**Product**
A floor-mounted, six-axis arc welding robot arm with its wire feeder and torch. The controller is a separate cabinet.

**Who needs it and why**
Integrators who build welding cells for makers of frames, trailers and farm machines. They want one arm that serves two jigs, fits standard tooling, and can be repaired in the customer's shop.

**Performance**
- Reach: 2,006 mm from the base axis to the wrist centre
- Payload: 8 kg, its centre of mass up to 100 mm ahead of the tool flange and 80 mm off its axis
- A further 200 N on the upper arm, feeder included
- Base turns at least ±150°
- Speed: at least 170°/s on the three main axes, 380°/s on the wrist axes
- Repeats a seam within ±0.1 mm

**Size and mass**
- Front end of the forearm at most 150 mm wide, to pass between clamps
- At most 330 kg with feeder and torch; set in place by a 500 kg crane

**Interfaces**
- Floor: four M16 anchor bolts on a 300 mm square
- Tool: ISO 9409-1-40-4-M6
- Cabinet: two cables with size 24B connectors; three-phase 200 V, 5,000 W of motors in all

**Environment and service**
- Indoors, among spatter and grinding dust
- Welding current must not pass through the arm's bearings
- After a motor change, a fitter resets the axis on site without measuring equipment

**Business**
- 600 a year
- Works cost at most €12,000 without controller, feeder and torch
- The maker has turning, milling, gear cutting, sheet metal, welding and paint shops. Regular suppliers deliver forgings, castings, extrusions, mouldings, heat treatment, plating, electronics and drives.

**Design reasoning**

**1. What the arm has to hold**

The worst static case is the arm straight out with 8 kg at the flange and 200 N on the elbow. Link weights and payload ask an estimated 920 N m of the shoulder (J2). The elbow load adds about 200 N × 0.9 m = 180 N m, so J2 must hold about 1,100 N m.

At the wrist, 80 N acts 200 mm ahead of the J5 axis and 80 mm aside: 80 × 0.215 = 17 N m on J4 and J5. J6 sees 80 × 0.08 = 6.4 N m.

**2. Reaching 2,006 mm**

J2 stands 185 mm ahead of the base axis, the lower arm is 760 long, and the wrist centre lies 1,050 ahead of and 150 above J3. Stretched out, that is 185 + 760 + √(1,050² + 150²) = 2,006 mm. The 150 offset lets the wrist's cables run along the J4 axis above the J3 drive.

A parallel linkage could keep the J3 drive down at the shoulder. The drive weighs 12.8 kg, so at the elbow it costs J2 12.8 × 9.81 × 0.76 = 95 N m. I accept that. The linkage would need its own rods and bearings beside the lower arm, where the harness runs, and would limit how far the arm folds.

**3. Gears without noticeable play**

A ±0.1 mm seam at two metres rules out ordinary gear trains as the last stage. J1 to J3 get bought cycloidal reducers, which also stand shocks. J4 to J6 get lighter strain-wave units. All have built-in main bearings.

Continuous torque, at 80 % efficiency (45 % for J4, whose hollow unit has dragging seals):

- **J1:** 1.3 kW gives 8.28 N m × 122.5 × 0.8 = 811 N m; the reducer bears 1,176.
- **J2:** 2 kW gives 9.55 × 145.61 × 0.8 = 1,112 N m; the reducer bears 1,225.
- **J3:** 1 kW gives 481 N m, but the reducer limits it to 412. The need is an estimated 300 plus 200 N × 0.14 m for the elbow load, about 330.
- **J4:** 400 W gives 44 N m for 17 plus about 2 for the wrist itself.
- **J5:** 200 W gives 41 N m, limited to 24 by the reducer. The need is 17 plus about 2 for the wrist itself.
- **J6:** 100 W gives 12 N m for 6.4.

The motors add up to 5,000 W. J2's peak of 3,060 N m and the overhung weight, about 1,250 N × 0.185 m, tilt J1's bearing with 3,290 N m. It is rated for 3,920; inertia forces come on top and must be worked out before release, then tested.

**4. Cables through the turning base**

Leads looped round the outside of the base would sweep through spatter at every swing. I run them up the middle: a bundle of 38 in a guide tube of 48 bore. The J1 motor therefore stands 97.5 mm off the axis and drives the hollow reducer through a spur pair.

The harness then passes beside J2 and J3 in sleeves and through the lower arm's channel. The wrist's leads go through J4 in a tube of 25 bore.

One fixed post at the back stops J1 both ways. Half the post and half the turret's dog, 12 + 16 mm at 209 mm radius, take 7.7° from the half turn, so the stop lies at 172°, beyond the 170° used.

**5. A front end that passes between clamps**

Wrist motors at the elbow would need long concentric shafts, which would fill the hollow J4. I put them in the front housing instead. Their weight costs J3 only (1.3 × 0.845 + 0.7 × 0.773) × 9.81 = 16 N m.

They lie across the forearm. The J5 motor is 100 mm long, and the housing is 114 wide between its side faces. Each drives forward through a 6 mm toothed belt under a cover only 10 mm high, so the whole is 134 mm wide.

**6. Iron below the shoulder, aluminium beyond**

The base is cast iron and the turret ductile iron; their weight hangs on no motor, though the turret's inertia loads J1. The cast links beyond J2 are A356-T6. The lower arm casting weighs roughly 20 kg. In iron it would gain some 33 kg and ask 33 × 9.81 × 0.38 = 123 N m more of J2, which has no such reserve.

Fifteen M12 screws join the lower arm to J2. At 40 kN each and 0.15 friction they hold 15 × 40 × 0.15 × 70 = 6,300 N m, twice the peak.

**7. Keeping the welding current in the torch**

The feeder stands on 45 mm of phenolic laminate, and its screws pass through insulating bushes. The torch's conductor is insulated up to the diffuser and tip.

**8. Making 600 a year within the cost**

- *Links:* sand castings, with cores for gear rooms and cable ways. Die-casting tools for pieces this size would not pay at 600. The castings carry draft and about 2.5 mm of stock on milled faces.
- *Covers:* the cost aim decides for laser-cut sheet wherever the face is flat or needs a simple bend. Only the elbow and side covers are cast. One side cover fits both sides, and one pulley serves four places.
- *Gears of J1 and J4:* hobbed, case hardened, bores ground.
- *Shafts, stub, flanges:* turned.
- *Bought:* motors with brakes and encoders, reducers, bearings, seals, mitre gears, belts, feeder, shock sensor and torch neck.

**9. Assembly and service**

1. Screw the J1 reducer into the turret, lower it onto the base, and fit stop, guide tube and motor.
2. Fit the J2 drive, then the lower arm.
3. Build the elbow with J3 and J4 on the bench and join it to the arm.
4. Add the forearm tube, then the wrist, built and belted on the bench.
5. Pull in and clamp the harness, fill with grease, and close the covers.
6. Add feeder and torch.

Each axis has a reamed hole in both its links. A gauge with two pins is to set the zero position, but it isn't designed yet. Three M12 eyes on the turret take a sling, with the forearm folded down.

**10. Check against the brief**

- Reach: met, 2,006 mm.
- Payload: static torque met at J3 to J6. At J2, 1,100 against 1,112 N m leaves almost nothing, and the weights are estimates. They must be worked out from the model before release; if no real reserve appears, J2 needs lighter links or a balancing spring. Then to be tested.
- 200 N on the upper arm: to be tested with it.
- Base rotation: met, ±170°.
- Speed: the gearing allows 195, 200 and 200°/s, then 430, 430 and 630°/s; under full load to be tested. J2 is closest to its limit: 33.3 rpm × 145.61 = 4,854 of 5,000 rpm.
- Repeatability: to be tested.
- Width: met, 134 mm.
- Mass: met, 282 kg as specified; a link-by-link estimate gives 294.
- Crane: met on weight; the balance in the sling is to be tested.
- Floor, connectors, 200 V and 5,000 W: met, with four 18 mm holes for M16 on a 300 mm square, two size 24B sockets, and 200 V motors of 5,000 W in all.
- Tool flange: met in threads, recess diameter, pin hole and the standard's rim of 50 mm. The recess is 5 mm deep, which has yet to be compared with the standard. Round counterbores for the three screws that hold the flange would reach 20 + 4.75 = 24.75 mm of its 25 mm radius and leave a mere skin, so they run out through the rim. In line with the pin hole the J6 zero hole, 4 mm deep, would find only 2 mm of wall, so it lies 20° beside it, as does its partner in the wrist.
- Spatter and dust: covers are bedded in gasket; to be tested.
- Current path: insulated by layout; to be tested.
- Resetting an axis on site: missed. Every axis has its holes, but the model doesn't have the gauge. Its bar and pins have to be worked out for each axis, then tested: one hole's face lies 25 mm behind the other's at J1 and 77 mm at J2, and so long a pin must not bend.
- Cost: not costed; castings, bought parts and shop hours have to be priced against the €12,000. Sheet covers, sand castings and repeated pieces serve it.

Weak spots still open:

- The elbow sleeve bends to about 50 mm radius when fully folded, a little less than its own diameter of 54. Its clips must move to widen the bend, or leads and sleeve rated for it be chosen.
- The J1 post bends in a full-speed overrun and must then be replaced. Whether it and its two M10 screws do stop the turret is still to be calculated.
- With the torch on, J3, J5 and J6 cannot use their full ranges in every pose; the controller must guard this.

design.py (build123d, millimetres) builds the pieces and their assembly, and ends with product, the parts list, where each made piece names the folder of its shop programs. Its other words: bodies: what moves as one, the first standing still; joins: how the copies of a body hold; joints: a tree, each at 0 in the pose drawn; couples: gears, screws, belts and cables; cables: drawn only; order: each copy with the way it comes from, and how far; show: about six seconds of the product at work; stands: false if it is held, hung or bolted down; mounted: what a wall, door or bench holds; part_of: the larger machine; yearly: how many are made in a year; spec: the ratings, loads, sizes and flows of such a product; drives: what moves each axis; tools: tool points with their payload. Part 1 of 5:

FILE: design.py
"""Six-axis arc welding robot, 2,006 mm reach, 8 kg payload, with wire feeder and torch.

Each link is drawn in its own frame with the lower arm upright and the forearm level: x forward, y to the robot's left, z up.
A casting has three functions: shell_<piece>() is the shape of its pattern, cast_<piece>() the raw casting with its cored rooms and stock,
and make_<piece>() machines it by its table of cuts.
"""
import math
from dataclasses import dataclass
from functools import cache

from build123d import *


# ---- Axes and pose
J2_X, J2_Z = 185, 525
LOWER_ARM, ELBOW_OFFSET, FOREARM, FLANGE = 760, 150, 1050, 100
LEAN, RISE = 43, 30  # lower arm back from upright, forearm above level; the flange looks straight down
STOCK = 2.5  # left on cast faces that are machined
RUN_OUT = 2  # of a bore into a cored room, so that no lip of cast skin stays
DRAFT = 1.25  # of the patterns, in degrees
TAPER = math.tan(math.radians(DRAFT))

FLOOR = Location()
ARM = Pos(J2_X, 0, J2_Z) * Rot(0, -LEAN, 0)
ELBOW = ARM * Pos(0, 0, LOWER_ARM) * Rot(0, LEAN - RISE, 0) * Pos(0, 0, ELBOW_OFFSET)
WRIST = ELBOW * Pos(FOREARM, 0, 0) * Rot(0, RISE, 0)

# ---- Metric screws: pitch, clearance hole, head diameter, key
METRIC = {3: (0.5, 3.4, 5.5, 2.5), 4: (0.7, 4.5, 7, 3), 5: (0.8, 5.5, 8.5, 4), 6: (1, 6.6, 10, 5), 8: (1.25, 9, 13, 6), 10: (1.5, 11, 16, 8), 12: (1.75, 13.5, 18, 10)}
CUT = Mode.SUBTRACT


def spigot(bore):
    """The diameter that slides into a bore."""
    return bore - (0.04 if bore < 100 else 0.1)


def centring(bore):
    """The same for a motor or a reducer's case, whose gears depend on it: H7/h6."""
    # Bores over 100 are too large for the boring head: each takes a light finishing cut round, and is gauged
    return bore - 0.02


def ring(pcd, count, first=0, centre=(0, 0)):
    return [polar(pcd / 2, first + 360 * k / count, centre) for k in range(count)]


def polar(r, angle, centre=(0, 0)):
    return centre[0] + r * math.cos(math.radians(angle)), centre[1] + r * math.sin(math.radians(angle))


def groups(pcd, first, count, step, centre=(0, 0)):
    """Three groups of screws, one in each post of a cycloidal reducer's carrier."""
    return [polar(pcd / 2, first + 120 * g + step * (k - (count - 1) / 2), centre) for g in range(3) for k in range(count)]


def box(u0, u1, v0, v1, r=0):
    return [(u0, v0, r), (u1, v0, r), (u1, v1, r), (u0, v1, r)]


def corners(u, v, centre=(0, 0)):
    return [(centre[0] + a * u, centre[1] + b * v) for a, b in ((-1, -1), (1, -1), (1, 1), (-1, 1))]


def point(axis, level, u=0, v=0):
    """The point at that level along the axis; u and v are the other two coordinates in the order x, y, z."""
    return Vector({"X": (level, u, v), "Y": (u, level, v), "Z": (u, v, level)}[axis[-1]])


def toward(way):
    return point(way, -1 if way[0] == "-" else 1) if isinstance(way, str) else Vector(way).normalized()


def spot(way, level, u=0, v=0):
    """The place at that point whose z looks along the way."""
    return Plane(point(way, level, u, v), x_dir=(0, 1, 0) if way[-1] == "X" else (1, 0, 0), z_dir=toward(way)).location


def rounded(points, radii):
    """A closed wire through the points, each corner with its radius."""
    bends = []
    for a, b, c, r in zip(points[-1:] + points[:-1], points, points[1:] + points[:1], radii):
        u, v = (a - b).normalized(), (c - b).normalized()
        half = math.radians(u.get_angle(v)) / 2
        bends.append((b + u * (r / math.tan(half)), b + (u + v).normalized() * (r / math.sin(half) - r), b + v * (r / math.tan(half))) if r else (b, b, b))
    edges = []
    for bend, after, r in zip(bends, bends[1:] + bends[:1], radii):
        if r:
            edges.append(Edge.make_three_point_arc(*bend))
        if (after[0] - bend[2]).length > 1e-6:
            edges.append(Edge.make_line(bend[2], after[0]))
    return Wire(edges)


def sketch(axis, level, outline):
    """A face across the axis from corners (u, v) or (u, v, radius)."""
    return Face(rounded([point(axis, level, *p[:2]) for p in outline], [(*p, 0)[2] for p in outline]))


def half_section(axis, profile, centre=(0, 0)):
    """A face beside the axis from corners (r, level) or (r, level, radius)."""
    return Face(rounded([point(axis, p[1], centre[0] + p[0], centre[1]) for p in profile], [(*p, 0)[2] for p in profile]))


def broken(solid, axis, rims):
    """Rounds the rims of a solid: (level, radius)."""
    for level, r in rims:
        if r:
            solid = solid.fillet(r, [e for e in solid.edges() if abs(e.center().dot(toward(axis)) - level) < 1e-4])
    return solid


def blend(builder, r, *places):
    """Fillets the edges whose middles lie nearest to the places."""
    fillet([min(builder.edges(), key=lambda edge: (edge @ 0.5 - Vector(place)).length) for place in places], r)


def slab(axis, start, end, outline, mode=Mode.ADD, edge=(0, 0)):
    """Extrudes an outline from start to end; edge rounds the rims at the two ends."""
    add(broken(Solid.extrude(sketch(axis, start, outline), point(axis, end - start)), axis, zip((start, end), edge)), mode=mode)


def grown(outline, by):
    """The outline with each side moved outward by so much."""
    points, out = [Vector(*p[:2]) for p in outline], []
    sense = math.copysign(1, sum(a.cross(b).Z for a, b in zip(points, points[1:] + points[:1])))
    for a, b, c, p in zip(points[-1:] + points[:-1], points, points[1:] + points[:1], outline):
        u, v, r = (b - a).normalized(), (c - b).normalized(), (*p, 0)[2]
        moved = b + Vector(u.Y + v.Y, -u.X - v.X) * (sense * by / (1 + u.dot(v)))
        out.append((moved.X, moved.Y, r and max(1, r + by * math.copysign(1, sense * u.cross(v).Z))))
    return out


def drafted(axis, tip, root, outline, mode=Mode.ADD, edge=0):
    """Extrudes an outline with draft: it has its sizes at the tip, whose rim edge rounds, and widens toward the root."""
    rims = [sketch(axis, level, grown(outline, TAPER * abs(level - tip))).outer_wire() for level in (tip, root)]
    add(broken(Solid.make_loft(rims, ruled=True), axis, [(tip, edge)]), mode=mode)


def ridged(axis, start, end, outline, mode=Mode.ADD, parting=0):
    """Extrudes an outline across the parting, where it has its sizes, with draft both ways."""
    add(Solid.make_loft([sketch(axis, level, grown(outline, -TAPER * abs(level - parting))).outer_wire() for level in (start, parting, end)], ruled=True), mode=mode)


def crowned(u0, u1, v0, v1, r):
    """A box whose sides u0 and u1 rise by the draft to the parting at v = 0."""
    rise = TAPER * max(v1, -v0)
    return [(u0, v0, r), (u1, v0, r), (u1 + rise, 0, 50), (u1, v1, r), (u0, v1, r), (u0 - rise, 0, 50)]


def crowned_across(u0, u1, v0, v1, r):
    """The same with the sides v0 and v1 rising to the parting at u = 0."""
    return [(u, v, k) for v, u, k in crowned(v0, v1, u0, u1, r)]


def spun(axis, profile, centre=(0, 0), mode=Mode.ADD):
    revolve(half_section(axis, profile, centre), Axis(point(axis, 0, *centre), toward(axis)), mode=mode)


def rods(axis, start, end, d, places=((0, 0),), mode=Mode.ADD):
    add([Solid.make_cylinder(d / 2, abs(end - start), Plane(point(axis, min(start, end), *p), z_dir=toward(axis))) for p in places], mode=mode)


def smooth(rows, count):
    """Rows at even steps of their first size, on curves that pass through the given ones and never overshoot them."""
    rates = [[(v - u) / (b[0] - a[0]) for u, v in zip(a, b)] for a, b in zip(rows, rows[1:])]
    slopes = [rates[0], *([2 * p * q / (p + q) if p * q > 0 else 0 for p, q in zip(a, b)] for a, b in zip(rates, rates[1:])), rates[-1]]
    out = []
    for i in range(count):
        s = rows[0][0] + (rows[-1][0] - rows[0][0]) * i / (count - 1)
        k = max(j for j in range(len(rows) - 1) if rows[j][0] <= s + 1e-9)
        h = rows[k + 1][0] - rows[k][0]
        t = (s - rows[k][0]) / h
        out.append([(1 + 2 * t) * (1 - t) ** 2 * a + t * (1 - t) ** 2 * h * p + t * t * (3 - 2 * t) * b + t * t * (t - 1) * h * q for a, b, p, q in zip(rows[k], rows[k + 1], slopes[k], slopes[k + 1])])
    return out


def flow(axis, rows, section=box, count=12, mode=Mode.ADD):
    """Lofts through rows (level, sizes of the section)."""
    loft([sketch(axis, row[0], section(*row[1:])) for row in smooth(rows, count)], mode=mode)


def half_hub(z, outline, side, mode=Mode.ADD):
    """Closes the end of a loft along z: its last section, turned about y on that side of the level."""
    half = [p for p in outline if p[0] > 0]
    on_axis = [(0, p[1]) for p in (half[-1], next((p for p in outline if p[0] == 0), half[0]))]
    revolve(sketch("Z", z, half + on_axis), Axis((0, 0, z), (0, -side, 0)), 180, mode=mode)


# ---- Machined features. way is the side from which the tool comes; level is measured along that axis.
@dataclass
class Seat:
    """A round bore or spot face, from its floor up to its mouth; lead is the chamfer at the mouth of a fit."""
    name: str
    way: str
    floor: float
    mouth: float
    d: float
    centre: tuple = (0, 0)
    lead: float = 0
    inner: float = 0  # a spigot of this diameter stays

    def tools(self):
        r, high, core = self.d / 2, abs(self.mouth - self.floor), self.inner / 2
        top = [(r, high - self.lead), (r + self.lead, high)] if self.lead else [(r, high)]
        return [spot(self.way, self.floor, *self.centre) * spindle([(core, 0), (r, 0), *top, (core, high)])]


@dataclass
class Flat:
    """A milled face or pocket inside an outline, from its floor up to its mouth."""
    name: str
    way: str
    floor: float
    mouth: float
    outline: list

    def tools(self):
        return [Solid.extrude(sketch(self.way, self.floor, self.outline), point(self.way, self.mouth - self.floor))]


@dataclass
class Holes:
    """Holes from a level down. kind: drill, ream or tap; sunk: (diameter, height) of a counterbore above the level; frame: where a slanted face lies."""
    name: str
    way: str
    level: float
    places: list
    d: float
    depth: float
    kind: str = "drill"
    through: bool = False
    sunk: tuple = None
    pitch: float = None
    frame: Location = None

    def __post_init__(self):
        if self.kind == "tap":
            self.pitch = self.pitch or METRIC[self.d][0]
        self.drill = round(self.d - {"tap": self.pitch, "ream": 0.2, "drill": 0}[self.kind], 2)
        self.drilled = self.depth + (0 if self.through else {"tap": 3 * (self.pitch or 0), "ream": 0.6, "drill": 0}[self.kind])

    def spots(self, above=0):
        return [(self.frame or Location()) * spot(self.way, self.level, *p) * Pos(0, 0, above) for p in self.places]

    def tools(self):
        r, core = self.d / 2, self.drill / 2
        top = [(0, self.sunk[1]), (self.sunk[0] / 2, self.sunk[1]), (self.sunk[0] / 2, 0), (r, 0)] if self.sunk else [(0, 1), (r, 1)]
        wide = self.depth if self.kind == "tap" else self.drilled
        pilot = [(core, level) for level in sorted({-wide, -self.drilled}, reverse=True) if core < r]
        tip = [(0, -self.depth)] if self.through else [*pilot, (0, -self.drilled - core * math.tan(math.radians(31)))]
        tool = spindle([*top, (r, -wide), *tip])
        return [place * tool for place in self.spots()]

    def threads(self):
        return [{"male": False, "d": self.d, "pitch": self.pitch, "from": list(a.position), "to": list(b.position)} for a, b in zip(self.spots(), self.spots(-self.depth))] if self.kind == "tap" else []


def o_ring_seat(name, way, face, bore, cord, centre=(0, 0), play=0.7):
    """A recess that squeezes an O-ring by a quarter; play is its room to spread, in cords."""
    return Seat(name, way, face - 0.75 * cord * sum(toward(way)), face, bore + (2 + play) * cord, centre)


def spindle(profile):
    return Solid.revolve(half_section("Z", profile), 360, Axis.Z)


def machine(cuts):
    if cuts:
        add([tool for cut in cuts.values() for tool in cut.tools()], mode=CUT)


def table(*cuts):
    return {cut.name: cut for cut in cuts}


def clear(d):
    return METRIC[d][1]


def grease_port(name, way, level, place, frame=None):
    """The thread of a taper plug, which lies flush."""
    return Holes(name, way, level, [place], 10, 10, "tap", pitch=1, frame=frame)


# Each axis has a reamed zero hole in both of its links. With the lower arm upright, the forearm level and the wrist straight,
# the two pins of a gauge are to drop into them, and the encoder is set there. The gauge isn't designed yet.


# ---- The harness: its leads, its sleeve, and the clips that hold it on each side of J1 to J4
BUNDLE_D, TRUNK_D, PAIR_D, WRIST_LEADS_D = 38, 28, 19, 15  # all leads; those that go up the arm; the J1 motor's two; the wrist's four
SLEEVE_D, CLIP_T, CLIP_SPACER, GROMMET_D = 54, 2, 50, 36
POWER_D, SIGNAL_D = {"J1": 12.5, "J2": 12.5, "J3": 9.5, "J4": 7, "J5": 6, "J6": 6}, {"J1": 6, "J2": 6, "J3": 6, "J4": 5, "J5": 5, "J6": 5, "feeder": 7, "gas": 6}
GROMMET_HOLES = -4, 8  # for a motor's power and signal lead


def clip_eye(d):
    """From a clip's screw to the middle of what it holds: sideways, and up from its seat."""
    return d / 2 + CLIP_T + 6.5, d / 2 + CLIP_T


FOOT, FOOT_H, DRUM_R, DRUM_TOP, BASE_WALL = 183, 26, 192, 155, 11
ANCHORS = corners(150, 150)
DECK_LOW, DECK_TOP, DECK_T = 44, 62, 20  # the J1 reducer stands on the deck
RIBS, RIB_T = (30, 60, 120, 150, -150, -120, -60, -30), 12  # under the deck, from the reducer's seat into the wall
REAR_X, REAR_Y, REAR_LOW, REAR_MID, REAR_TOP, REAR_STEP_X = -322, 120, 10, 134, 194, -231
REAR_PANEL, PANEL_Y = box(-304, -162, 30, 124, 5), 117
REAR_SCREWS = [(y, z) for y in (-113, 113) for z in (24, 102, 180)]
J1_CARRIER_D, J1_CARRIER_SCREWS = 170, groups(130, 0, 3, 24)
J1_TUBE_D, J1_TUBE_BORE, J1_TUBE_SCREWS = 55, 48, ring(100, 4, 45)
MOUTH_D, MOUTH_R, MOUTH_Z, MOUTH_FLANGE_D, MOUTH_FLANGE_T = 80, 21, 46, 110, 3  # the guide tube's bell mouth is sunk into the deck
STOP_X, STOP_Z, STOP_T, STOP_FOOT, STOP_FOOT_H = -211, 78, 20, 92, 24  # J1's stop is screwed into a slot that is open to the left
STOP_POST, STOP_TOP, STOP_SCREWS = 24, 155, [(STOP_X, -80), (STOP_X, 80)]
BATTERY_AT, BATTERY_LID, BATTERY_WINDOW = (-278, 0), box(-318, -235, -112, 112, 6), box(-304, -252, -62, 62, 6)
BATTERY_SCREWS = corners(26, 92, BATTERY_AT)
TUNNEL_Y, TUNNEL_Z = 68, (17, 43)  # the leads lie side by side where they pass the drum's wall
J1_DRAIN_R, J1_DRAIN_STEP, J1_DRAIN_Z, J1_DRAIN = 48, 115, 53, Rot(0, 0, 60)  # used grease leaves under the carrier and through the deck
BASE_CLIP_X, EARTH_X, EARTH = -120, -249, (-85, 100)
CARRIER_SEALS = {"J1": 106, "J2": 116, "J3": 72, "J4": 60, "J5": 36}  # bores of the O-rings on the reducers' outputs


def drum_r(z):
    return DRUM_R + TAPER * (DRUM_TOP - z)


BASE_CUTS = table(
    Holes("drain holes", "+Z", DECK_LOW + 1 + DECK_T, ring(270, 4, 45), 8, 30, through=True),
    Flat("foot", "-Z", 0, -STOCK - 1, box(-215, 215, -215, 215, 25)),
    Seat("screw face", "-Z", DECK_LOW, DECK_LOW - STOCK - 1, 186),
    Seat("tube seat", "-Z", MOUTH_Z, DECK_LOW, MOUTH_FLANGE_D + 1),
    o_ring_seat("tube seal", "-Z", MOUTH_Z, MOUTH_D, 2),
    Seat("tube bore", "-Z", DECK_TOP + 8, MOUTH_Z + 1.5, MOUTH_D, lead=0.3),
    Holes("carrier holes", "-Z", DECK_LOW, J1_CARRIER_SCREWS, clear(12), 24, through=True),
    Holes("tube threads", "-Z", MOUTH_Z, J1_TUBE_SCREWS, 5, 8.5, "tap"),
    Holes("clip thread", "-Z", DECK_LOW + 1, [(BASE_CLIP_X, clip_eye(BUNDLE_D)[0])], 6, 12, "tap"),
    Seat("deck rim", "+Z", DECK_TOP + 4, DECK_TOP + 8, 210),
    Seat("carrier seat", "+Z", DECK_TOP, DECK_TOP + 4, J1_CARRIER_D, lead=0.5),
    o_ring_seat("carrier seal", "+Z", DECK_TOP, CARRIER_SEALS["J1"], 2, play=0.1),
    Holes("anchor holes", "+Z", FOOT_H, ANCHORS, 18, FOOT_H + STOCK, through=True),
    Flat("stop seat", "+Z", STOP_Z, STOP_Z + STOCK + 1, box(STOP_X - STOP_T / 2 - 1, STOP_X + STOP_T / 2 + 1, -STOP_FOOT - 11, REAR_Y + 14, 10.5)),
    Holes("stop threads", "+Z", STOP_Z, STOP_SCREWS, 10, 23.5, "tap"),
    Holes("battery lid threads", "+Z", REAR_TOP, BATTERY_SCREWS, 5, 13, "tap", True),
    Holes("grease well", "+Z", DECK_TOP, [(J1_DRAIN_R, 0)], 7, DECK_TOP - J1_DRAIN_Z + 2, frame=J1_DRAIN),
    Holes("grease way", "+X", drum_r(J1_DRAIN_Z), [(0, J1_DRAIN_Z)], 9, drum_r(J1_DRAIN_Z) - J1_DRAIN_STEP, frame=J1_DRAIN),
    Holes("inner grease way", "+X", J1_DRAIN_STEP, [(0, J1_DRAIN_Z)], 7, J1_DRAIN_STEP - J1_DRAIN_R, frame=J1_DRAIN),
    grease_port("J1 grease outlet", "+X", drum_r(J1_DRAIN_Z), (0, J1_DRAIN_Z), J1_DRAIN),
    Holes("J1 zero hole", "+Y", drum_r(144), [(0, 144)], 6, 6, "ream"),
    Holes("earth thread", "-X", EARTH_X, [EARTH], 6, 13, "tap"),
    Holes("plate threads", "-X", REAR_X, REAR_SCREWS, 5, 12, "tap"),
)


@cache
def shell_base():
    """Parted at the underside of the connector box."""
    foot_y, deck, inside = REAR_Y + TAPER * (REAR_TOP - REAR_LOW), DECK_LOW + 1, DRUM_R - BASE_WALL
    with BuildPart() as base:
        spun("Z", [(0, REAR_LOW), (drum_r(REAR_LOW), REAR_LOW), (DRUM_R, DRUM_TOP, 3), (0, DRUM_TOP)])
        for angle in (45, 135, 225, 315):  # room for a socket wrench beside each anchor bolt
            add(Rot(0, 0, angle) * Pos(DRUM_R - 3, 0, DRUM_TOP) * Rot(0, -DRAFT, 0) * Solid.extrude(sketch("X", 0, box(-45, 45, -160, 10)), (20, 0, 0)), mode=CUT)
        drum = base.part
        with BuildPart():
            slab("X", REAR_X, -130, [(-foot_y, REAR_LOW), (foot_y, REAR_LOW), (REAR_Y, REAR_TOP, 6), (-REAR_Y, REAR_TOP, 6)])
            slab("Y", -130, 130, [(REAR_STEP_X + 1.5, REAR_MID), (-120, REAR_MID), (-120, REAR_TOP + 9), (REAR_STEP_X, REAR_TOP + 9)], CUT)
        fillet(base.edges(Select.NEW), 4)
        with BuildPart() as cove:  # from the drum into the foot
            add(drum)
            rods("Z", REAR_LOW, FOOT_H, 3 * FOOT)
            fillet(cove.edges(Select.NEW).filter_by_position(Axis.Z, FOOT_H - 1, FOOT_H + 1), 4)
            drafted("Z", FOOT_H + 6, FOOT_H - 4, grown(box(-FOOT, FOOT, -FOOT, FOOT, 42), -3.5), Mode.INTERSECT)
        drafted("Z", FOOT_H, REAR_LOW, box(-FOOT, FOOT, -FOOT, FOOT, 42), edge=3)
        drafted("Z", -STOCK, REAR_LOW, grown(box(-FOOT, FOOT, -FOOT, FOOT, 42), TAPER * (FOOT_H - 2 * REAR_LOW - STOCK)))
        ridged("Z", -STOCK, FOOT_H - 4, box(-105, 105, -FOOT - 14, FOOT + 14, 4), parting=REAR_LOW)
        ridged("Z", -STOCK, FOOT_H - 4, box(100, FOOT + 14, -105, 105, 4), parting=REAR_LOW)
        spun("Z", [(0, 170), (inside + 1, 170), (inside - 2, deck + DECK_T, 10), (100, deck + DECK_T, 3), (98, DECK_TOP + 4 + STOCK), (82, DECK_TOP + 4 + STOCK), (81, DECK_TOP + STOCK),
                   (MOUTH_D / 2 - STOCK, DECK_TOP + STOCK), (MOUTH_D / 2 - STOCK - 1, 40), (0, 40)], mode=CUT)
        drafted("Z", STOP_Z + STOCK, REAR_MID + 6, box(STOP_X - 15, STOP_X + 13, -STOP_FOOT - 14, REAR_Y + 20, 10), CUT, 1.5)
        with BuildPart(mode=CUT):
            spun("Z", [(0, -10), (inside - 2, -10), (inside - 4, deck, 10), (92, deck), (88, DECK_LOW - STOCK), (0, DECK_LOW - STOCK)])
            for angle in RIBS:
                with Locations(Rot(0, 0, angle)):
                    drafted("Z", REAR_LOW, deck + 5, box(94, DRUM_R, -RIB_T / 2, RIB_T / 2, 5), CUT)
    return base.part


@cache
def cast_base():
    with BuildPart() as base:
        add(shell_base())
        for side in (-1, 1):
            slab("Y", side * PANEL_Y, side * 130, REAR_PANEL, CUT)
        with BuildPart(mode=CUT):
            slab("X", REAR_X - 5, REAR_STEP_X - 10, box(-106, 106, 22, REAR_TOP - 12, 8), edge=(0, 6))
            slab("X", -260, -190, box(-104, 104, 23, STOP_Z - 10, 8), edge=(0, 6))
            slab("X", -250, -150, box(-TUNNEL_Y, TUNNEL_Y, *TUNNEL_Z, 6))
            slab("Z", REAR_TOP - 20, REAR_TOP + 5, BATTERY_WINDOW)
        for _, y in STOP_SCREWS:
            slab("Z", STOP_Z - 34, STOP_Z - 5, box(STOP_X - 11, -180, y - 11, y + 11, 10))
        rods("X", EARTH_X, REAR_STEP_X - 5, 18, [EARTH])
    return base.part


# ---- Turret
SKIRT_R, SKIRT_LOW, SKIRT_TOP = 217, 158, 202
J1_CASE_Z, J1_BODY_D, J1_CASE_SCREWS = 112, 199, ring(228, 12, 15)
J1_MODULE, J1_WHEEL_TEETH, J1_PINION_TEETH = 1.5, 100, 30
J1_MOTOR, J1_MOTOR_Z = (-J1_MODULE * (J1_WHEEL_TEETH + J1_PINION_TEETH) / 2, 0), 192
J1_SEAL_Z, J1_INLET = 170.5, (0, 60)
BIG_SPIGOT, BIG_PCD = 110, 145  # 130 frame servo motor
J2 = (J2_X, J2_Z)
J2_SEAM, J2_CASE_Y, J2_MOTOR_Y, J2_BODY_D, J2_CASE_SCREWS = -78, -62, 35, 186, ring(204, 12, 15, J2)
J2_ROOM_Y = -27  # the cored grease room begins behind the reducer's case
# z, x0, x1, y0, y1, corner radius
COLUMN = [(190, 20, 188, -100, 96, 34), (240, 28, 212, -80, 76, 22), (330, 44, 258, -70, 70, 14), (425, 54, 297, -68, 70, 12), (455, 58, 305, -68, 26, 12), (520, 64, 310, -68, 16, 12)]
COLUMN_ROOM = [(204, 50, 184, -60, 72, 22), (330, 54, 246, -56, 60, 10), (412, 64, 279, -56, 58, 10)]
WELL = [(66, -40, 4), (66, 60, 4), (51.5, 72, 4), (50, 120, 8), (-158, 120, 14), (-200, 72, 14), (-202, 0), (-200, -72, 14), (-176, -95, 14), (50, -95, 8), (51, -58, 4)]
WELL_ROOM = [(38, -83, 10), (38, 108, 10), (-152, 108, 10), (-188, 67, 10), (-188, -66, 10), (-170, -83, 10)]
WELL_LOW, WELL_HIGH, WELL_STEP = 364, 398, (-80, -30)
WELL_LOW_SCREWS, WELL_HIGH_SCREWS = [(-145, -89), (-194, 8), (-145, 114)], [(20, -89), (20, 114)]
BOX_Y, BOX_LOW, BOX_TOP = -251, 205, 351
BOX = [(-184, BOX_LOW, 6), (170, BOX_LOW, 6), (170, 278, 14), (66, 345, 14), (46, BOX_TOP, 30), (-3, BOX_TOP, 30), (-184, 318, 6)]
BOX_ROOM = [(-175, 214, 6), (161, 214, 6), (161, 273, 6), (63, 336, 6), (8, 343, 30), (-175, 310, 6)]
LID_SCREWS, LID_BOLTS = [(-174, 308), (-174, 216), (10, 341), (159, 274)], [(-6, 216), (151, 216)]
EYE = (-36, -262)
FAR_EYES, FAR_EYE_Z = [(-88, 154), (88, 154)], 208  # with the first they stand round the centre of mass, for a sling of three legs
SLEEVE_EXIT, SLEEVE_SLOPE = (88, -221, 331), 33
BOX_CLIP = polar(clip_eye(SLEEVE_D)[0], 180 - SLEEVE_SLOPE, polar(-42, 90 - SLEEVE_SLOPE, SLEEVE_EXIT[::2]))
BOX_CLIP_Y = SLEEVE_EXIT[1] + clip_eye(SLEEVE_D)[1]
DOG = box(196, SKIRT_R, 144, 176, 3)  # meets the stop's post at 172 degrees
REAR_BUFFER, REAR_BUFFER_Z, FRONT_BUFFER, FRONT_BUFFER_X = (-150, -155), 323, (-160, 241), 192
J2_CABLE_HOLE, WELL_CLIP, WELL_CLIP_Z, TRUNK_CLIP = (118, 362), (-20, 95), 276, (-30, 226)
BUFFER_PAD_Z, WELL_CLIP_T = 306, 12  # pad and lug are tapped through, and so thin that their walls feed them
TRUNK_CLIP_Y = SLEEVE_EXIT[1] + clip_eye(TRUNK_D)[1]
PINION_FLOOR = 134
LUG_HOLES, COLUMN_HOLES, J2_ZERO = [(147, 671), (171, 671)], [(100, 366), (92, 342)], (J2_X, J2_Z - 142)
TURRET_CUTS = table(
    Holes("skirt holes", "-Z", SKIRT_LOW, [polar(180, angle) for angle in (50, 90, 130)], 8, 46, through=True),  # they bolt the casting to the mill's plate
    Holes("lug holes", "-Y", -74, LUG_HOLES, 6, 10, "tap"),
    Holes("column holes", "-Y", -72, COLUMN_HOLES, 8, 18, "tap", True),
    Holes("rim hole", "+X", J2_X + 128.5, [(-66, J2_Z)], 4, 8, "tap"),
    Holes("J1 zero hole", "+Y", SKIRT_R, [(0, 180)], 6, 8, "ream"),
    Holes("J2 zero hole", "-Y", J2_SEAM + 2, [J2_ZERO], 6, 9, "ream"),
    Seat("hub face", "-Z", J1_CASE_Z, J1_CASE_Z - STOCK - 1, 290),
    Seat("J1 case bore", "-Z", 140, J1_CASE_Z, J1_BODY_D, lead=1),
    Seat("J1 seal face", "-Z", J1_SEAL_Z, J1_SEAL_Z - STOCK - 1, 80),
    Seat("J1 seal bore", "-Z", J1_SEAL_Z + 8, J1_SEAL_Z, 70, lead=1),
    Holes("J1 case threads", "-Z", J1_CASE_Z, J1_CASE_SCREWS, 10, 18, "tap"),
    Flat("J1 motor face", "+Z", J1_MOTOR_Z, J1_MOTOR_Z + STOCK + 1, box(J1_MOTOR[0] - 66, J1_MOTOR[0] + 66, -66, 66, 9.5)),
    o_ring_seat("J1 motor seal", "+Z", J1_MOTOR_Z, BIG_SPIGOT, 2, J1_MOTOR),
    Seat("J1 motor bore", "+Z", J1_MOTOR_Z - 7, J1_MOTOR_Z - 1.5, BIG_SPIGOT, J1_MOTOR, 0.3),
    Seat("pinion room", "+Z", PINION_FLOOR, PINION_FLOOR + 6, 52, J1_MOTOR),
    Holes("J1 motor threads", "+Z", J1_MOTOR_Z, ring(BIG_PCD, 4, 45, J1_MOTOR), 8, 15, "tap"),
    Holes("low cover threads", "+Z", WELL_LOW, WELL_LOW_SCREWS, 5, 12, "tap"),
    Holes("high cover threads", "+Z", WELL_HIGH, WELL_HIGH_SCREWS, 5, 12, "tap"),
    Holes("eye thread", "+Z", BOX_TOP, [EYE], 12, 24, "tap"),
    *(Seat(f"eye seat {k + 1}", "+Z", FAR_EYE_Z, FAR_EYE_Z + STOCK + 2, 32, place) for k, place in enumerate(FAR_EYES)),
    Holes("far eye threads", "+Z", FAR_EYE_Z, FAR_EYES, 12, 26, "tap", True),
    Holes("rear buffer thread", "+Z", REAR_BUFFER_Z, [REAR_BUFFER], 8, REAR_BUFFER_Z - BUFFER_PAD_Z, "tap", True),
    Holes("front buffer thread", "+X", FRONT_BUFFER_X, [FRONT_BUFFER], 8, 14, "tap"),
    Seat("J1 plug seat", "+Z", J1_MOTOR_Z, J1_MOTOR_Z + STOCK + 1, 22, J1_INLET),  # for the plug's sealing ring
    Holes("J1 grease inlet", "+Z", J1_MOTOR_Z, [J1_INLET], 10, 32, "tap", True, pitch=1),
    Holes("clip thread", "+Z", WELL_CLIP_Z, [WELL_CLIP], 6, WELL_CLIP_T, "tap", True),
    Seat("shoulder face", "-Y", J2_SEAM, J2_SEAM - STOCK - 1, 270, J2),
    Seat("J2 flange recess", "-Y", J2_CASE_Y, J2_SEAM, 226, J2),
    Seat("J2 case bore", "-Y", J2_ROOM_Y + RUN_OUT, J2_CASE_Y, J2_BODY_D, J2, 0.5),
    Holes("J2 case threads", "-Y", J2_CASE_Y, J2_CASE_SCREWS, 10, 18, "tap"),
    Holes("lid threads", "-Y", BOX_Y, LID_SCREWS, 5, 12, "tap"),
    Holes("lid bolt threads", "-Y", BOX_Y, LID_BOLTS, 8, 16, "tap"),
    Holes("sleeve clip thread", "-Y", BOX_CLIP_Y, [BOX_CLIP], 6, 12, "tap"),
    Holes("trunk clip thread", "-Y", TRUNK_CLIP_Y, [TRUNK_CLIP], 6, 12, "tap"),
    Seat("J2 motor face", "+Y", J2_MOTOR_Y, J2_MOTOR_Y + STOCK + 1, 182, J2),
    o_ring_seat("J2 motor seal", "+Y", J2_MOTOR_Y, BIG_SPIGOT, 2, J2),
    Seat("J2 motor bore", "+Y", 10, J2_MOTOR_Y - 1.5, BIG_SPIGOT, J2, 0.3),
    Holes("J2 motor threads", "+Y", J2_MOTOR_Y, ring(BIG_PCD, 4, 45, J2), 8, 15, "tap"),
    Holes("J2 grease inlet", "+Y", J2_MOTOR_Y, [(J2_X, J2_Z + 82)], 10, 25, "tap", True, pitch=1),
)


@cache
def shell_turret():
    """Parted in the middle plane."""
    with BuildPart() as turret:
        spun("Z", [(0, SKIRT_LOW), (205, SKIRT_LOW), (206, 171, 2), (SKIRT_R, 172, 6), (SKIRT_R, SKIRT_TOP - 4, 16), (150, SKIRT_TOP), (0, SKIRT_TOP + 6)])
        flow("Z", COLUMN, count=16)
        fillet(turret.edges(Select.NEW), 8)
        spun("Y", [(0, J2_SEAM - STOCK), (126, J2_SEAM - STOCK), (134, -30, 150), (135, 0), (134, 30, 14), (96, 31), (94, J2_MOTOR_Y + STOCK), (0, J2_MOTOR_Y + STOCK)], J2)
        ridged("Y", -74, 18, [(127, 635), (196, 645), (185, 683, 8), (133, 683, 8)])
        spun("Y", [(0, J2_SEAM + 2), (9, J2_SEAM + 2, 2), (12, -60), (0, -60)], J2_ZERO)
        with BuildPart():
            slab("Z", 187, WELL_HIGH, WELL)
            slab("Y", -100, 130, [(-220, WELL_LOW), (WELL_STEP[0], WELL_LOW, 10), (WELL_STEP[1], WELL_HIGH), (WELL_STEP[1], 420), (-220, 420)], CUT)
        slab("Y", BOX_Y, -64, BOX)
        slab("Z", 190, 210, [(-186, -40), (-182, -90, 20), (-118, -168, 100), (0, -208, 180), (118, -168, 100), (160, -110, 20), (162, -40)])
        slab("Z", BOX_LOW, 272, [(120, -50), (120, -240), (166, -230, 20), (FRONT_BUFFER_X, -196, 20), (FRONT_BUFFER_X, -50)], edge=(0, 8))
        blend(turret, 5, (115, -71, 313), (FRONT_BUFFER_X, -77, 253))  # from the cable box and the buffer's pad into the column
        spun("Z", [(0, 304), (22, 304, 9), (22, BOX_TOP, 3), (0, BOX_TOP)], EYE)
        for x, y in FAR_EYES:
            drafted("Y", y + 19, 80, box(x - 19, x + 19, 190, FAR_EYE_Z + STOCK - 0.5, 3), edge=2)
        ridged("Y", -16, 16, DOG)
        spun("Y", [(0, J2_MOTOR_Y + STOCK), (93, J2_MOTOR_Y + STOCK), (95, 90), (0, 90)], J2, CUT)
    return turret.part


@cache
def cast_turret():
    with BuildPart() as turret:
        add(shell_turret())
        spun("Z", [(0, 150), (195, 150), (192, 183, 6), (0, 183)], mode=CUT)
        spun("Z", [(0, J1_CASE_Z - STOCK), (131, J1_CASE_Z - STOCK), (134, 183, 8), (150, 183), (150, 190), (0, 190)])
        drafted("Z", 165, 190, box(J1_MOTOR[0] - 66, -90, -66, 66, 14), edge=4)  # under the J1 motor's seat and its threads
        # Rooms
        slab("Z", J1_MOTOR_Z + STOCK, 420, WELL_ROOM, CUT)
        flow("Z", COLUMN_ROOM, count=5, mode=CUT)
        slab("Y", -50, 18, [(68, 400), (270, 400), (289, 440, 4), (70, 440, 6)], CUT)
        rods("Y", -60, 22, 252, [J2])
        slab("X", 30, 75, box(-40, 40, 235, 335, 15), CUT)
        slab("Y", BOX_Y - 5, -97, BOX_ROOM, CUT, (0, 4))
        slab("Y", -100, -74, [(62, 218, 6), (157, 218, 6), (157, 271, 6), (62, 331, 6)], CUT)
        rods("Y", BOX_Y, BOX_Y + 26, 17, LID_SCREWS)
        rods("Y", BOX_Y, BOX_Y + 30, 20, LID_BOLTS)
        slab("Y", BOX_CLIP_Y, -90, [(BOX_CLIP[0] - 10, BOX_CLIP[1] - 10, 8), (BOX_CLIP[0] + 10, BOX_CLIP[1] - 10, 8), (BOX_CLIP[0] + 12, 342), (BOX_CLIP[0] - 12, 342)])
        slab("Y", TRUNK_CLIP_Y, TRUNK_CLIP_Y + 22, box(TRUNK_CLIP[0] - 10, TRUNK_CLIP[0] + 10, BOX_LOW + 3, TRUNK_CLIP[1] + 8, 5))
        slab("Z", WELL_CLIP_Z - WELL_CLIP_T, WELL_CLIP_Z, box(WELL_CLIP[0] - 10, WELL_CLIP[0] + 10, WELL_CLIP[1] - 9, 115, 6))
        slab("Y", -115, -75, box(-60, 30, 232, 315, 15), CUT)
        rods("Z", BUFFER_PAD_Z, 320, 58, [REAR_BUFFER])
        rods("Z", REAR_BUFFER_Z, 345, 47, [REAR_BUFFER], CUT)
        rods("Z", 314, 340, 28, [EYE])
        add(Pos(*SLEEVE_EXIT) * Rot(0, SLEEVE_SLOPE, 0) * Solid.extrude(sketch("Z", -24, box(-29, 29, -60, 29, 28)), (0, 0, 40)), mode=CUT)
        rods("Y", 40, 90, GROMMET_D, [J2_CABLE_HOLE], CUT)
        spun("Z", [(0, 100), (J1_BODY_D / 2 - STOCK, 100), (J1_BODY_D / 2 - STOCK, 139), (112, 139, 6), (112, J1_SEAL_Z - STOCK, 8), (31, J1_SEAL_Z - STOCK), (31, 200), (0, 200)], mode=CUT)
        spun("Z", [(0, PINION_FLOOR + STOCK), (27, PINION_FLOOR + STOCK, 2), (27, J1_MOTOR_Z - 7 + STOCK), (BIG_SPIGOT / 2 - STOCK, J1_MOTOR_Z - 7 + STOCK), (BIG_SPIGOT / 2 - STOCK, 200), (0, 200)], J1_MOTOR, CUT)
        spun("Y", [(0, -90), (113 - STOCK, -90), (113 - STOCK, J2_CASE_Y - STOCK), (J2_BODY_D / 2 - STOCK, J2_CASE_Y - STOCK), (J2_BODY_D / 2 - STOCK, J2_ROOM_Y), (116, J2_ROOM_Y, 10), (116, 12, 10),
                   (BIG_SPIGOT / 2 - STOCK, 12), (BIG_SPIGOT / 2 - STOCK, 45), (0, 45)], J2, CUT)
    return turret.part


# ---- Lower arm: origin on J2, z toward J3. It and the aluminium links beyond it are heat treated to T6
J3 = (0, LOWER_ARM)
ARM_SEAM, ARM_COVER_Y = -80, -228
J2_OUT_Y, J2_HEAD_Y, J2_CARRIER_D, J2_OUT_SCREWS = -108, -128, 164, groups(140, 30, 5, 20)
J3_OUT_Y, J3_HEAD_Y, J3_CARRIER_D, J3_OUT_SCREWS = -104, -120, 114, groups(96, 65, 3, 28, J3)
# z, x0, x1, inner face, outer face, the same at the front wall, lean of the flanks, outer radius. Below J3 the front wall falls away early, so that the sleeve passes over it when the elbow folds
ARM_BODY = [(0, -110, 110, -98, -153, -153, 5, 15), (40, -110, 105, -98, -166, -166, 6, 17), (95, -113, 90, -100, -202, -202, 8, 22), (150, -116, 78, -106, -230, -230, 10, 28),
            (200, -119, 72, -114, -231, -231, 10, 29), (350, -121, 68, -134, -231, -231, 10, 29), (480, -120, 65, -138, -231, -231, 10, 28), (540, -118, 62, -133, -231, -231, 10, 27),
            (585, -115, 60, -126, -230, -230, 9, 25), (620, -111, 60, -117, -226, -205, 8, 23), (660, -104, 62, -106, -208, -166, 7, 20), (690, -96, 69, -100, -185, -151, 6, 17),
            (720, -88, 77, -97, -163, -149, 5, 15), (LOWER_ARM, -82, 82, -96, -149, -149, 4, 13)]
ARM_SECTIONS, ARM_STEP_X = 39, 12  # the step between the two walls' heights lies in the channel
# z, x0, x1, floor
ARM_CHANNEL = [(0, -86, 86, -131), (40, -85, 78, -131), (100, -79, 44, -133), (160, -73, 22, -138), (260, -76, 17, -146), (380, -77, 16, -152), (570, -74, 14, -146), (650, -72, 28, -130), (720, -66, 58, -123), (LOWER_ARM, -64, 64, -123)]
ARM_ROOMS = [(205, -105, 58, -145), (280, -106, 55, -150), (374, -107, 54, -155)], [(396, -107, 54, -155), (500, -106, 51, -154), (578, -102, 47, -149)]  # beside the channel
CHANNEL_COVER = [(-90, 152, 3), (43, 158, 3), (38, 385), (33, 581, 3), (-93, 583, 3), (-97, 385)]
CHANNEL_SCREWS = [(-82, 163), (33, 169), (-88, 385), (28, 385), (-84, 572), (24, 570)]
ARM_BUFFER, ARM_BUFFER_X = (-166, 550), 62
ARM_CLIPS, ARM_CLIP_Y = [(5.5, 228), (5.5, 540)], -157
BRIDGE, BRIDGE_Y = box(-83, 22, 204, 566), -218  # under the cover a wall closes the channel to a box
RIM_SCREWS = {"J2": (123.3, 0), "J3": (95.3, LOWER_ARM)}  # pairs of threads for the zero gauge, shut by set screws
ARM_CUTS = table(
    Holes("drain holes", "-Y", -160, corners(24, 205, (-29, 385)), 8, 56, through=True),  # they also bolt the casting to the mill's plate
    Flat("cover face", "-Y", ARM_COVER_Y, ARM_COVER_Y - 5, box(-135, 90, 110, 630, 25)),
    Seat("J2 screw face", "-Y", J2_HEAD_Y, J2_HEAD_Y - 9, 166),
    Seat("J3 screw face", "-Y", J3_HEAD_Y, J3_HEAD_Y - 14, 118, J3),
    Holes("cover threads", "-Y", ARM_COVER_Y, CHANNEL_SCREWS, 5, 12, "tap"),
    Holes("clip windows", "-Y", ARM_COVER_Y, ARM_CLIPS, 18, BRIDGE_Y - ARM_COVER_Y, through=True),  # they pass the tap's holder
    Holes("clip threads", "-Y", ARM_CLIP_Y, ARM_CLIPS, 6, 12, "tap"),
    Holes("J2 grease outlet", "-Y", J2_HEAD_Y, [polar(48, 44)], 10, 21, "tap", True, pitch=1),
    Holes("J3 grease outlet", "-Y", J3_HEAD_Y, [polar(24, 100, J3)], 10, 17, "tap", True, pitch=1),
    Seat("J2 skirt face", "+Y", ARM_SEAM, ARM_SEAM + STOCK + 1, 260),
    Seat("J2 head room", "+Y", -95, ARM_SEAM, 228),
    Seat("J2 case room", "+Y", J2_OUT_Y + 4, -95, 190),
    Seat("J2 carrier seat", "+Y", J2_OUT_Y, J2_OUT_Y + 4, J2_CARRIER_D, lead=0.5),
    o_ring_seat("J2 grease room", "+Y", J2_OUT_Y, CARRIER_SEALS["J2"], 2, play=0.1),
    Holes("J2 holes", "+Y", J2_OUT_Y, J2_OUT_SCREWS, clear(12), 21, through=True),
    Seat("J3 skirt face", "+Y", ARM_SEAM, ARM_SEAM + STOCK + 1, 204, J3),
    Seat("J3 head room", "+Y", -89, ARM_SEAM, 164, J3),
    Seat("J3 case room", "+Y", J3_OUT_Y + 4, -89, 132, J3),
    Seat("J3 carrier seat", "+Y", J3_OUT_Y, J3_OUT_Y + 4, J3_CARRIER_D, J3, 0.5),
    o_ring_seat("J3 grease room", "+Y", J3_OUT_Y, CARRIER_SEALS["J3"], 2, J3, 0.1),
    Holes("J3 holes", "+Y", J3_OUT_Y, J3_OUT_SCREWS, clear(10), 17, through=True),
    Holes("J2 zero hole", "-Y", -153, [(0, -95)], 6, 10, "ream"),
    Holes("J3 zero hole", "-X", -RIM_SCREWS["J3"][0], [(-96, LOWER_ARM)], 6, 9, "ream"),
    *(Holes(f"{axis} gauge threads", "+X", x, [(-89, z - 8), (-89, z + 8)], 6, 7, "tap") for axis, (x, z) in RIM_SCREWS.items()),
    Holes("buffer thread", "+X", ARM_BUFFER_X, [ARM_BUFFER], 8, 14, "tap"),
)


def arm_section(x0, x1, inner, outer, front, lean, r):
    return [(x0, inner, 0.55 * r), (0, inner - TAPER * x0, 0), (x1, inner, 0.55 * r), (x1 - lean, front, r), (ARM_STEP_X, front, 0), (0, outer, 0), (x0 + lean, outer, r)]


def room_section(x0, x1, floor):
    return [(x0, floor, 8), (x1, floor, 8), (x1 - 8, -206, 12), (x0 + 8, -206, 12)]


def channel_section(x0, x1, floor):
    return [(x0 - 3, -250), (x1 + 3, -250), (x1, floor, 5), (x0, floor, 5)]


@cache
def shell_lower_arm():
    """Parted in the plane of its two axes."""
    with BuildPart() as arm:
        flow("Z", ARM_BODY, arm_section, ARM_SECTIONS)
        half_hub(0, arm_section(*ARM_BODY[0][1:]), -1)
        half_hub(LOWER_ARM, arm_section(*ARM_BODY[-1][1:]), 1)
        spun("Y", [(0, ARM_SEAM + STOCK), (124, ARM_SEAM + STOCK), (122, -112, 10), (0, -116)])
        spun("Y", [(0, ARM_SEAM + STOCK), (96, ARM_SEAM + STOCK), (94, -108, 9), (0, -112)], J3)
        with BuildPart():  # pad for the turret's front buffer
            drafted("X", 80, 50, box(-188, -140, 255, 324, 4))
            slab("Y", -200, -120, [(40, 250), (65, 250), (80, 316, 4), (64, 324.5), (40, 330)], Mode.INTERSECT)
        spun("X", [(0, 30), (25, 30), (24, ARM_BUFFER_X), (0, ARM_BUFFER_X)], ARM_BUFFER)
        fillet(arm.edges(Select.NEW), 3)
    return arm.part

@cache
def cast_lower_arm():
    with BuildPart() as arm:
        add(shell_lower_arm())
        flow("Z", ARM_CHANNEL, channel_section, 14, CUT)
        half_hub(0, channel_section(*ARM_CHANNEL[0][1:]), -1, CUT)
        half_hub(LOWER_ARM, channel_section(*ARM_CHANNEL[-1][1:]), 1, CUT)
        for rows in ARM_ROOMS:
            flow("Z", rows, room_section, 4, CUT)
        slab("Y", ARM_COVER_Y - STOCK, BRIDGE_Y, BRIDGE)
        for place in ARM_CLIPS:
            spun("Y", [(0, ARM_CLIP_Y), (11, ARM_CLIP_Y), (13, -140), (0, -140)], place)
        for centre, head_room, case_room, carrier, floor, out in (((0, 0), 228, 190, J2_CARRIER_D, -95, J2_OUT_Y), (J3, 164, 132, J3_CARRIER_D, -89, J3_OUT_Y)):
            a, b, c = (d / 2 - STOCK for d in (head_room, case_room, carrier))
            spun("Y", [(0, -70), (a, -70), (a, floor + STOCK), (b, floor + STOCK), (b, out + 4 + STOCK), (c, out + 4 + STOCK), (c, out + STOCK), (0, out + STOCK)], centre, CUT)
    return arm.part


# ---- Elbow housing: origin on the J4 line above J3
J3E = (0, -ELBOW_OFFSET)
J3_SEAM, J3_CASE_Y, J3_MOTOR_Y, J3_BODY_D, J3_CASE_SCREWS = -78, -62, 40, 128, ring(145, 16, 11.25, J3E)
J3_ROOM_Y = -34  # the cored grease room begins behind the reducer's case
J3_CASE_DOWELS, DOWEL_DEPTH = ring(145, 1, 0, J3E), 9  # the bore centres the case, and one diamond pin clocks it
J4_MODULE, J4_WHEEL_TEETH, J4_PINION_TEETH = 1.25, 56, 36
J4_MOTOR, J4_MOTOR_X = (0, J4_MODULE * (J4_WHEEL_TEETH + J4_PINION_TEETH) / 2), 145
SMALL_SPIGOT, SMALL_PCD = 50, 70  # 60 frame servo motor
J4_CASE_X, J4_NOSE_X, J4_BODY_D, J4_CASE_SCREWS = 238, 271, 112, ring(128, 8, 22.5)
NECK_Y = (-72, 92)
DECK_SLOPE, DECK_AT = 14, (127, 146)  # the feeder's bracket lies on the slanted top of the neck
DECK = Pos(DECK_AT[0], 0, DECK_AT[1]) * Rot(0, -DECK_SLOPE, 0)
BACK_AT = (-98, -53)
BACK = Pos(BACK_AT[0], 0, BACK_AT[1]) * Rot(0, -45, 0)  # the slanted back of the neck
NECK = [(-98, -150), (*BACK_AT, 25), (18, 63, 12), (*polar(-150, DECK_SLOPE, DECK_AT), 3), DECK_AT, (165, DECK_AT[1]), (165, -40), (70, -110), (0, -175)]
# x, y0, y1, z0, z1, corner radius: the throat that flows from the J3 barrel into the J4 drum
THROAT = [(30, -69, 95, -236, 20, 14), (72, -69, 96, -216, 40, 22), (104, -69, 97, -160, 60, 34), (140, -70, 99, -118, 80, 52), (185, -90, 104, -106, 100, 84), (225, -104, 107, -106, 106, 102)]
ELBOW_BOX_Y = -194
ELBOW_BOX = [(130, 136, 14), (236, 132, 22), (247, 20, 200), (244, -106, 12), (160, -106, 6), (104, -46, 6), (116, 0, 60)]
ELBOW_ROOM = [(150, 114, 12), (220, 111, 12), (229, 15, 100), (226, -88, 10), (166, -88, 6), (124, -42, 6), (134, 0, 40)]
ELBOW_SCREWS = [(142, 122), (225, 118), (237, 12), (233, -95), (186, -96), (126, -6)]
ELBOW_EXIT, ELBOW_EXIT_SLOPE = (132, -184, -76), -124
ELBOW_CLIP = polar(clip_eye(SLEEVE_D)[0], -ELBOW_EXIT_SLOPE, polar(-34, 90 - ELBOW_EXIT_SLOPE, ELBOW_EXIT[::2]))
ELBOW_CLIP_Y = ELBOW_EXIT[1] + clip_eye(SLEEVE_D)[1]
NECK_CLIP, NECK_CLIP_Z = (90, 37), -59  # on a spacer, behind the J4 guide tube
BRACKET_SCREWS = [(x, y) for x in (-115, -20) for y in (-65, 85)]
BACK_SCREWS = [(x, y) for x in (35, 135) for y in (-65, 85)]
J3_CABLE_HOLE = (54, -15)
GLAND_AT, GLAND_X, GAS_AT, ELBOW_TOP_Z = (-96, 108), 243, (216, 24), 146
TOP = Pos(0, 0, ELBOW_TOP_Z) * Rot(-DRAFT, 0, 0)  # the drafted top, left of the parting
ROOF_X, ROOF_Z = 104, 128  # the casting roofs the motor's room from under the feeder's bracket forward
J4_GREASE_X, J4_GREASE = 190, {"inlet": (Rot(-90, 0, 0), 109), "outlet": (Rot(-150, 0, 0), 113.5)}
J3_LUG, J4_ZERO_X, J4_BOSS_Z = polar(108, 36, J3E), 252, -120
ELBOW_CUTS = table(
    Holes("J3 zero hole", "-X", -100.5, [(-60, J3E[1])], 6, 9, "ream"),
    Holes("J4 zero hole", "-Z", J4_BOSS_Z, [(J4_ZERO_X, 0)], 6, 10, "ream"),
    Holes("lug thread", "-Y", J3_SEAM + 1, [J3_LUG], 4, 8, "tap"),
    *(Holes(f"nose thread {k + 1}", "+Z", 101, [(263, 0)], 6, 8, "tap", frame=Rot(angle, 0, 0)) for k, angle in enumerate((90, 40))),
    *(Holes(f"J4 grease {name} way", "+Z", r, [(J4_GREASE_X, 0)], 7, r - 44, through=True, frame=frame) for name, (frame, r) in J4_GREASE.items()),
    *(grease_port(f"J4 grease {name}", "+Z", r, (J4_GREASE_X, 0), frame) for name, (frame, r) in J4_GREASE.items()),
    Seat("elbow face", "-Y", J3_SEAM, J3_SEAM - STOCK - 1, 214, J3E),
    Seat("J3 flange recess", "-Y", J3_CASE_Y, J3_SEAM, 162, J3E),
    Seat("J3 case bore", "-Y", J3_ROOM_Y + RUN_OUT, J3_CASE_Y, J3_BODY_D, J3E, 1),
    Holes("J3 case threads", "-Y", J3_CASE_Y, J3_CASE_SCREWS, 6, 19, "tap"),
    Holes("J3 case dowels", "-Y", J3_CASE_Y, J3_CASE_DOWELS, 6, DOWEL_DEPTH, "ream"),
    Holes("sleeve clip thread", "-Y", ELBOW_CLIP_Y, [ELBOW_CLIP], 6, 12, "tap"),
    Holes("clip thread", "+Z", NECK_CLIP_Z, [NECK_CLIP], 6, 15, "tap"),
    Holes("cover threads", "-Y", ELBOW_BOX_Y, ELBOW_SCREWS, 5, 12, "tap"),
    Seat("J3 motor face", "+Y", J3_MOTOR_Y, J3_MOTOR_Y + STOCK + 1, 179, J3E),
    o_ring_seat("J3 motor seal", "+Y", J3_MOTOR_Y, BIG_SPIGOT, 2, J3E),
    Seat("J3 motor bore", "+Y", 14, J3_MOTOR_Y - 1.5, BIG_SPIGOT, J3E, 0.3),
    Holes("J3 motor threads", "+Y", J3_MOTOR_Y, ring(BIG_PCD, 4, 45, J3E), 8, 15, "tap"),
    Holes("J3 grease inlet", "+Y", J3_MOTOR_Y, [(0, -ELBOW_OFFSET - 75)], 10, 26, "tap", True, pitch=1),
    Seat("nose face", "+X", J4_NOSE_X, J4_NOSE_X + STOCK + 1, 214),
    Seat("J4 flange recess", "+X", J4_CASE_X, J4_NOSE_X, 146),
    Seat("J4 case bore", "+X", 198, J4_CASE_X, J4_BODY_D, lead=1),
    Holes("J4 case threads", "+X", J4_CASE_X, J4_CASE_SCREWS, 6, 15, "tap"),
    Flat("J4 motor face", "-X", J4_MOTOR_X, J4_MOTOR_X - STOCK - 1, box(-38, 38, -24, 96, 11)),
    o_ring_seat("J4 motor seal", "-X", J4_MOTOR_X, SMALL_SPIGOT, 1.6, J4_MOTOR),
    Seat("J4 motor bore", "-X", 186, J4_MOTOR_X + 1.2, SMALL_SPIGOT, J4_MOTOR, 0.3),
    Seat("J4 seal bore", "-X", J4_MOTOR_X + 7, J4_MOTOR_X, 42, lead=0.5),
    Holes("J4 motor threads", "-X", J4_MOTOR_X, ring(SMALL_PCD, 4, 45, J4_MOTOR), 4, 9.5, "tap"),
    Holes("bracket threads", "+Z", 0, BRACKET_SCREWS, 6, 14, "tap", frame=DECK),
    Holes("back threads", "+Z", 0, BACK_SCREWS, 5, 12, "tap", frame=BACK),
    Holes("gland thread", "+X", GLAND_X, [GLAND_AT], 16, 26, "tap", True, pitch=1.5),
    Holes("gas thread", "+Z", 0, [GAS_AT], 14, 23, "tap", True, pitch=1, frame=TOP),
)


@cache
def shell_elbow_housing():
    """Parted in the middle plane."""
    with BuildPart() as elbow:
        slab("Y", *NECK_Y, NECK)
        flow("X", THROAT, crowned_across, 10)
        spun("Y", [(0, J3_SEAM - STOCK), (98, J3_SEAM - STOCK), (103, -40, 100), (104, 0), (103, J3_MOTOR_Y + STOCK, 10), (0, J3_MOTOR_Y + STOCK)], J3E)
        spun("X", [(0, 150), (106, 152.5, 12), (113, 235, 40), (113, 253, 5), (102, 254), (100, J4_NOSE_X + STOCK), (0, J4_NOSE_X + STOCK)])
        drafted("Y", ELBOW_BOX_Y, 0, ELBOW_BOX)
        with BuildPart():
            ridged("Y", -40, 100, box(146, 244, 20, ELBOW_TOP_Z, 14))
            slab("X", 140, 250, [(-41, 10), (100.5, 10), (92, ELBOW_TOP_Z + 1, 45), (-41, ELBOW_TOP_Z + 1)], Mode.INTERSECT)
        drafted("Y", -135, -60, box(70, 135, -29, 29, 8), edge=7)  # duct from the cable box to the neck
        ridged("Y", -12, 12, box(228, 262, J4_BOSS_Z, -100, 3))
        spun("Y", [(0, J3_SEAM + 1), (8, J3_SEAM + 1, 2), (14, -50), (0, -50)], J3_LUG)
        drafted("Y", J3_SEAM + 1, -50, box(92, 110, J3E[1] - 4, J3E[1] + 24, 4), edge=2)  # pad for the zero mark
        blend(elbow, 3, (143, -58, -93))  # from the cable box into the throat
        spun("Y", [(0, J3_MOTOR_Y + STOCK), (91, J3_MOTOR_Y + STOCK), (93, 110), (0, 110)], J3E, CUT)
        slab("X", -110, 150, [(J3_MOTOR_Y + STOCK, -270), (J3_MOTOR_Y + STOCK, -178, 30), (104, -92), (130, -92), (130, -270)], CUT)
    return elbow.part


@cache
def cast_elbow_housing():
    with BuildPart() as elbow:
        add(shell_elbow_housing())
        slab("Y", ELBOW_BOX_Y + 2, -136, [(232, 80), (246, 80, 2), (243, 116, 2), (228, 116)])  # pad on the cable box
        spun("X", [(0, 225), (18, 225), (18, GLAND_X, 1), (0, GLAND_X)], GLAND_AT)
        # Rooms
        with BuildPart(mode=CUT):
            slab("Y", -56, 66, [(-78, -41), (J4_MOTOR_X - 3, -41), (J4_MOTOR_X - 3, -86, 8), (104, -114, 6), (80, -114), (-50, -76), (-78, -76, 4)])
            rods("Y", -60, 70, 202, [J3E], CUT)
        slab("Y", -58, 78, [(-120, -42), (J4_MOTOR_X - STOCK, -42), (J4_MOTOR_X - STOCK, ROOF_Z, 8), (ROOF_X, ROOF_Z), (ROOF_X, 170), (-120, 170)], CUT)
        slab("Y", ELBOW_BOX_Y - 5, -84, ELBOW_ROOM, CUT, (0, 5))
        slab("Y", -127, -50, box(78, J4_MOTOR_X - 4, -21, 21, 6), CUT)
        rods("X", 163, 216, 194, mode=CUT)
        slab("X", 163, 216, [(-100, -84), (0, -84), (0, 0), (60, 0), (60, 110), (-100, 110)], CUT)
        rods("X", 160, 220, 132)
        slab("Y", -112, 60, box(168, 228, 92, 124, 8), CUT)
        rods("X", 155, 196, 66, [J4_MOTOR])
        rods("X", 155, 170, 14, ring(SMALL_PCD, 4, 45, J4_MOTOR)[:2])
        for frame, r in J4_GREASE.values():  # webs that carry the grease ways across the room
            add(frame * Solid.extrude(sketch("Y", -10, box(160, J4_GREASE_X + 11, 60, 100, 4)), (0, 20, 0)))
        slab("Y", ELBOW_CLIP_Y, ELBOW_CLIP_Y + 24, box(ELBOW_CLIP[0] - 20, ELBOW_CLIP[0] + 9, ELBOW_CLIP[1] - 9, ELBOW_CLIP[1] + 9, 8))
        slab("Z", NECK_CLIP_Z - 22, NECK_CLIP_Z, box(NECK_CLIP[0] - 10, NECK_CLIP[0] + 10, NECK_CLIP[1] - 10, 74, 6))
        rods("Y", 70, 100, GROMMET_D, [J3_CABLE_HOLE], CUT)
        add(Pos(*ELBOW_EXIT) * Rot(0, ELBOW_EXIT_SLOPE, 0) * Solid.extrude(sketch("Z", -30, box(-29, 29, -60, 29, 28)), (0, 0, 40)), mode=CUT)
        spun("Y", [(0, -90), (81 - STOCK, -90), (81 - STOCK, J3_CASE_Y - STOCK), (J3_BODY_D / 2 - STOCK, J3_CASE_Y - STOCK), (J3_BODY_D / 2 - STOCK, J3_ROOM_Y), (88, J3_ROOM_Y, 10), (88, 16, 6),
                   (BIG_SPIGOT / 2 - STOCK, 16), (BIG_SPIGOT / 2 - STOCK, 50), (0, 50)], J3E, CUT)
        spun("X", [(0, 135), (21 - STOCK, 135), (21 - STOCK, 163), (46, 163, 4), (46, 198 + STOCK), (J4_BODY_D / 2 - STOCK, 198 + STOCK), (J4_BODY_D / 2 - STOCK, J4_CASE_X + STOCK), (65, J4_CASE_X + STOCK), (66, J4_NOSE_X + 10), (0, J4_NOSE_X + 10)], mode=CUT)
        rods("X", 135, 186 - STOCK, SMALL_SPIGOT - 2 * STOCK, [J4_MOTOR], CUT)
    return elbow.part


# ---- Forearm tube and front housing: same frame as the elbow housing
J4_OUT_X, TUBE_X, FRONT_X = 275, 293, 620
TUBE_R, TUBE_WALL, TUBE_FLANGE_R, TUBE_PILOT, FRONT_PILOT = 67, 6, 92, 120, 100
TUBE_SCREWS, TUBE_HEAD_X, FRONT_SCREWS, FRONT_HEAD_X = ring(164, 6), 322, ring(114, 8, 22.5), 638
TUBE_DOWEL, FRONT_DOWEL = (0, 82), (0, 57)
TUBE_OUTSIDE = [(TUBE_FLANGE_R, TUBE_X - STOCK), (TUBE_FLANGE_R - 1, 330, 8), (TUBE_R, 350, 22), (TUBE_R, FRONT_X + STOCK)]
TUBE_INSIDE = [(56, TUBE_X - STOCK), (56, 310, 10), (TUBE_R - TUBE_WALL, 330, 20), (TUBE_R - TUBE_WALL, 580, 15), (46, 598, 4), (46, FRONT_X + STOCK)]
TUBE_CUTS = table(
    Seat("rear face", "-X", TUBE_X, TUBE_X - STOCK - 1, 190),
    Seat("rear pilot", "-X", TUBE_X + 6, TUBE_X, TUBE_PILOT, lead=0.5),
    Seat("front face", "+X", FRONT_X, FRONT_X + STOCK + 1, 140),
    Seat("front pilot", "+X", FRONT_X - 6, FRONT_X, FRONT_PILOT, lead=0.5),
    Holes("flange holes", "+X", TUBE_HEAD_X, TUBE_SCREWS, clear(6), 30, through=True, sunk=(11, 24)),
    Holes("front threads", "+X", FRONT_X, FRONT_SCREWS, 6, 14, "tap"),
    Holes("rear dowel", "-X", TUBE_X, [TUBE_DOWEL], 6, DOWEL_DEPTH, "ream"),
    Holes("front dowel", "+X", FRONT_X, [FRONT_DOWEL], 6, DOWEL_DEPTH, "ream"),
)


@cache
def cast_forearm_tube():
    with BuildPart() as tube:
        spun("X", TUBE_OUTSIDE + TUBE_INSIDE[::-1])
    return tube.part
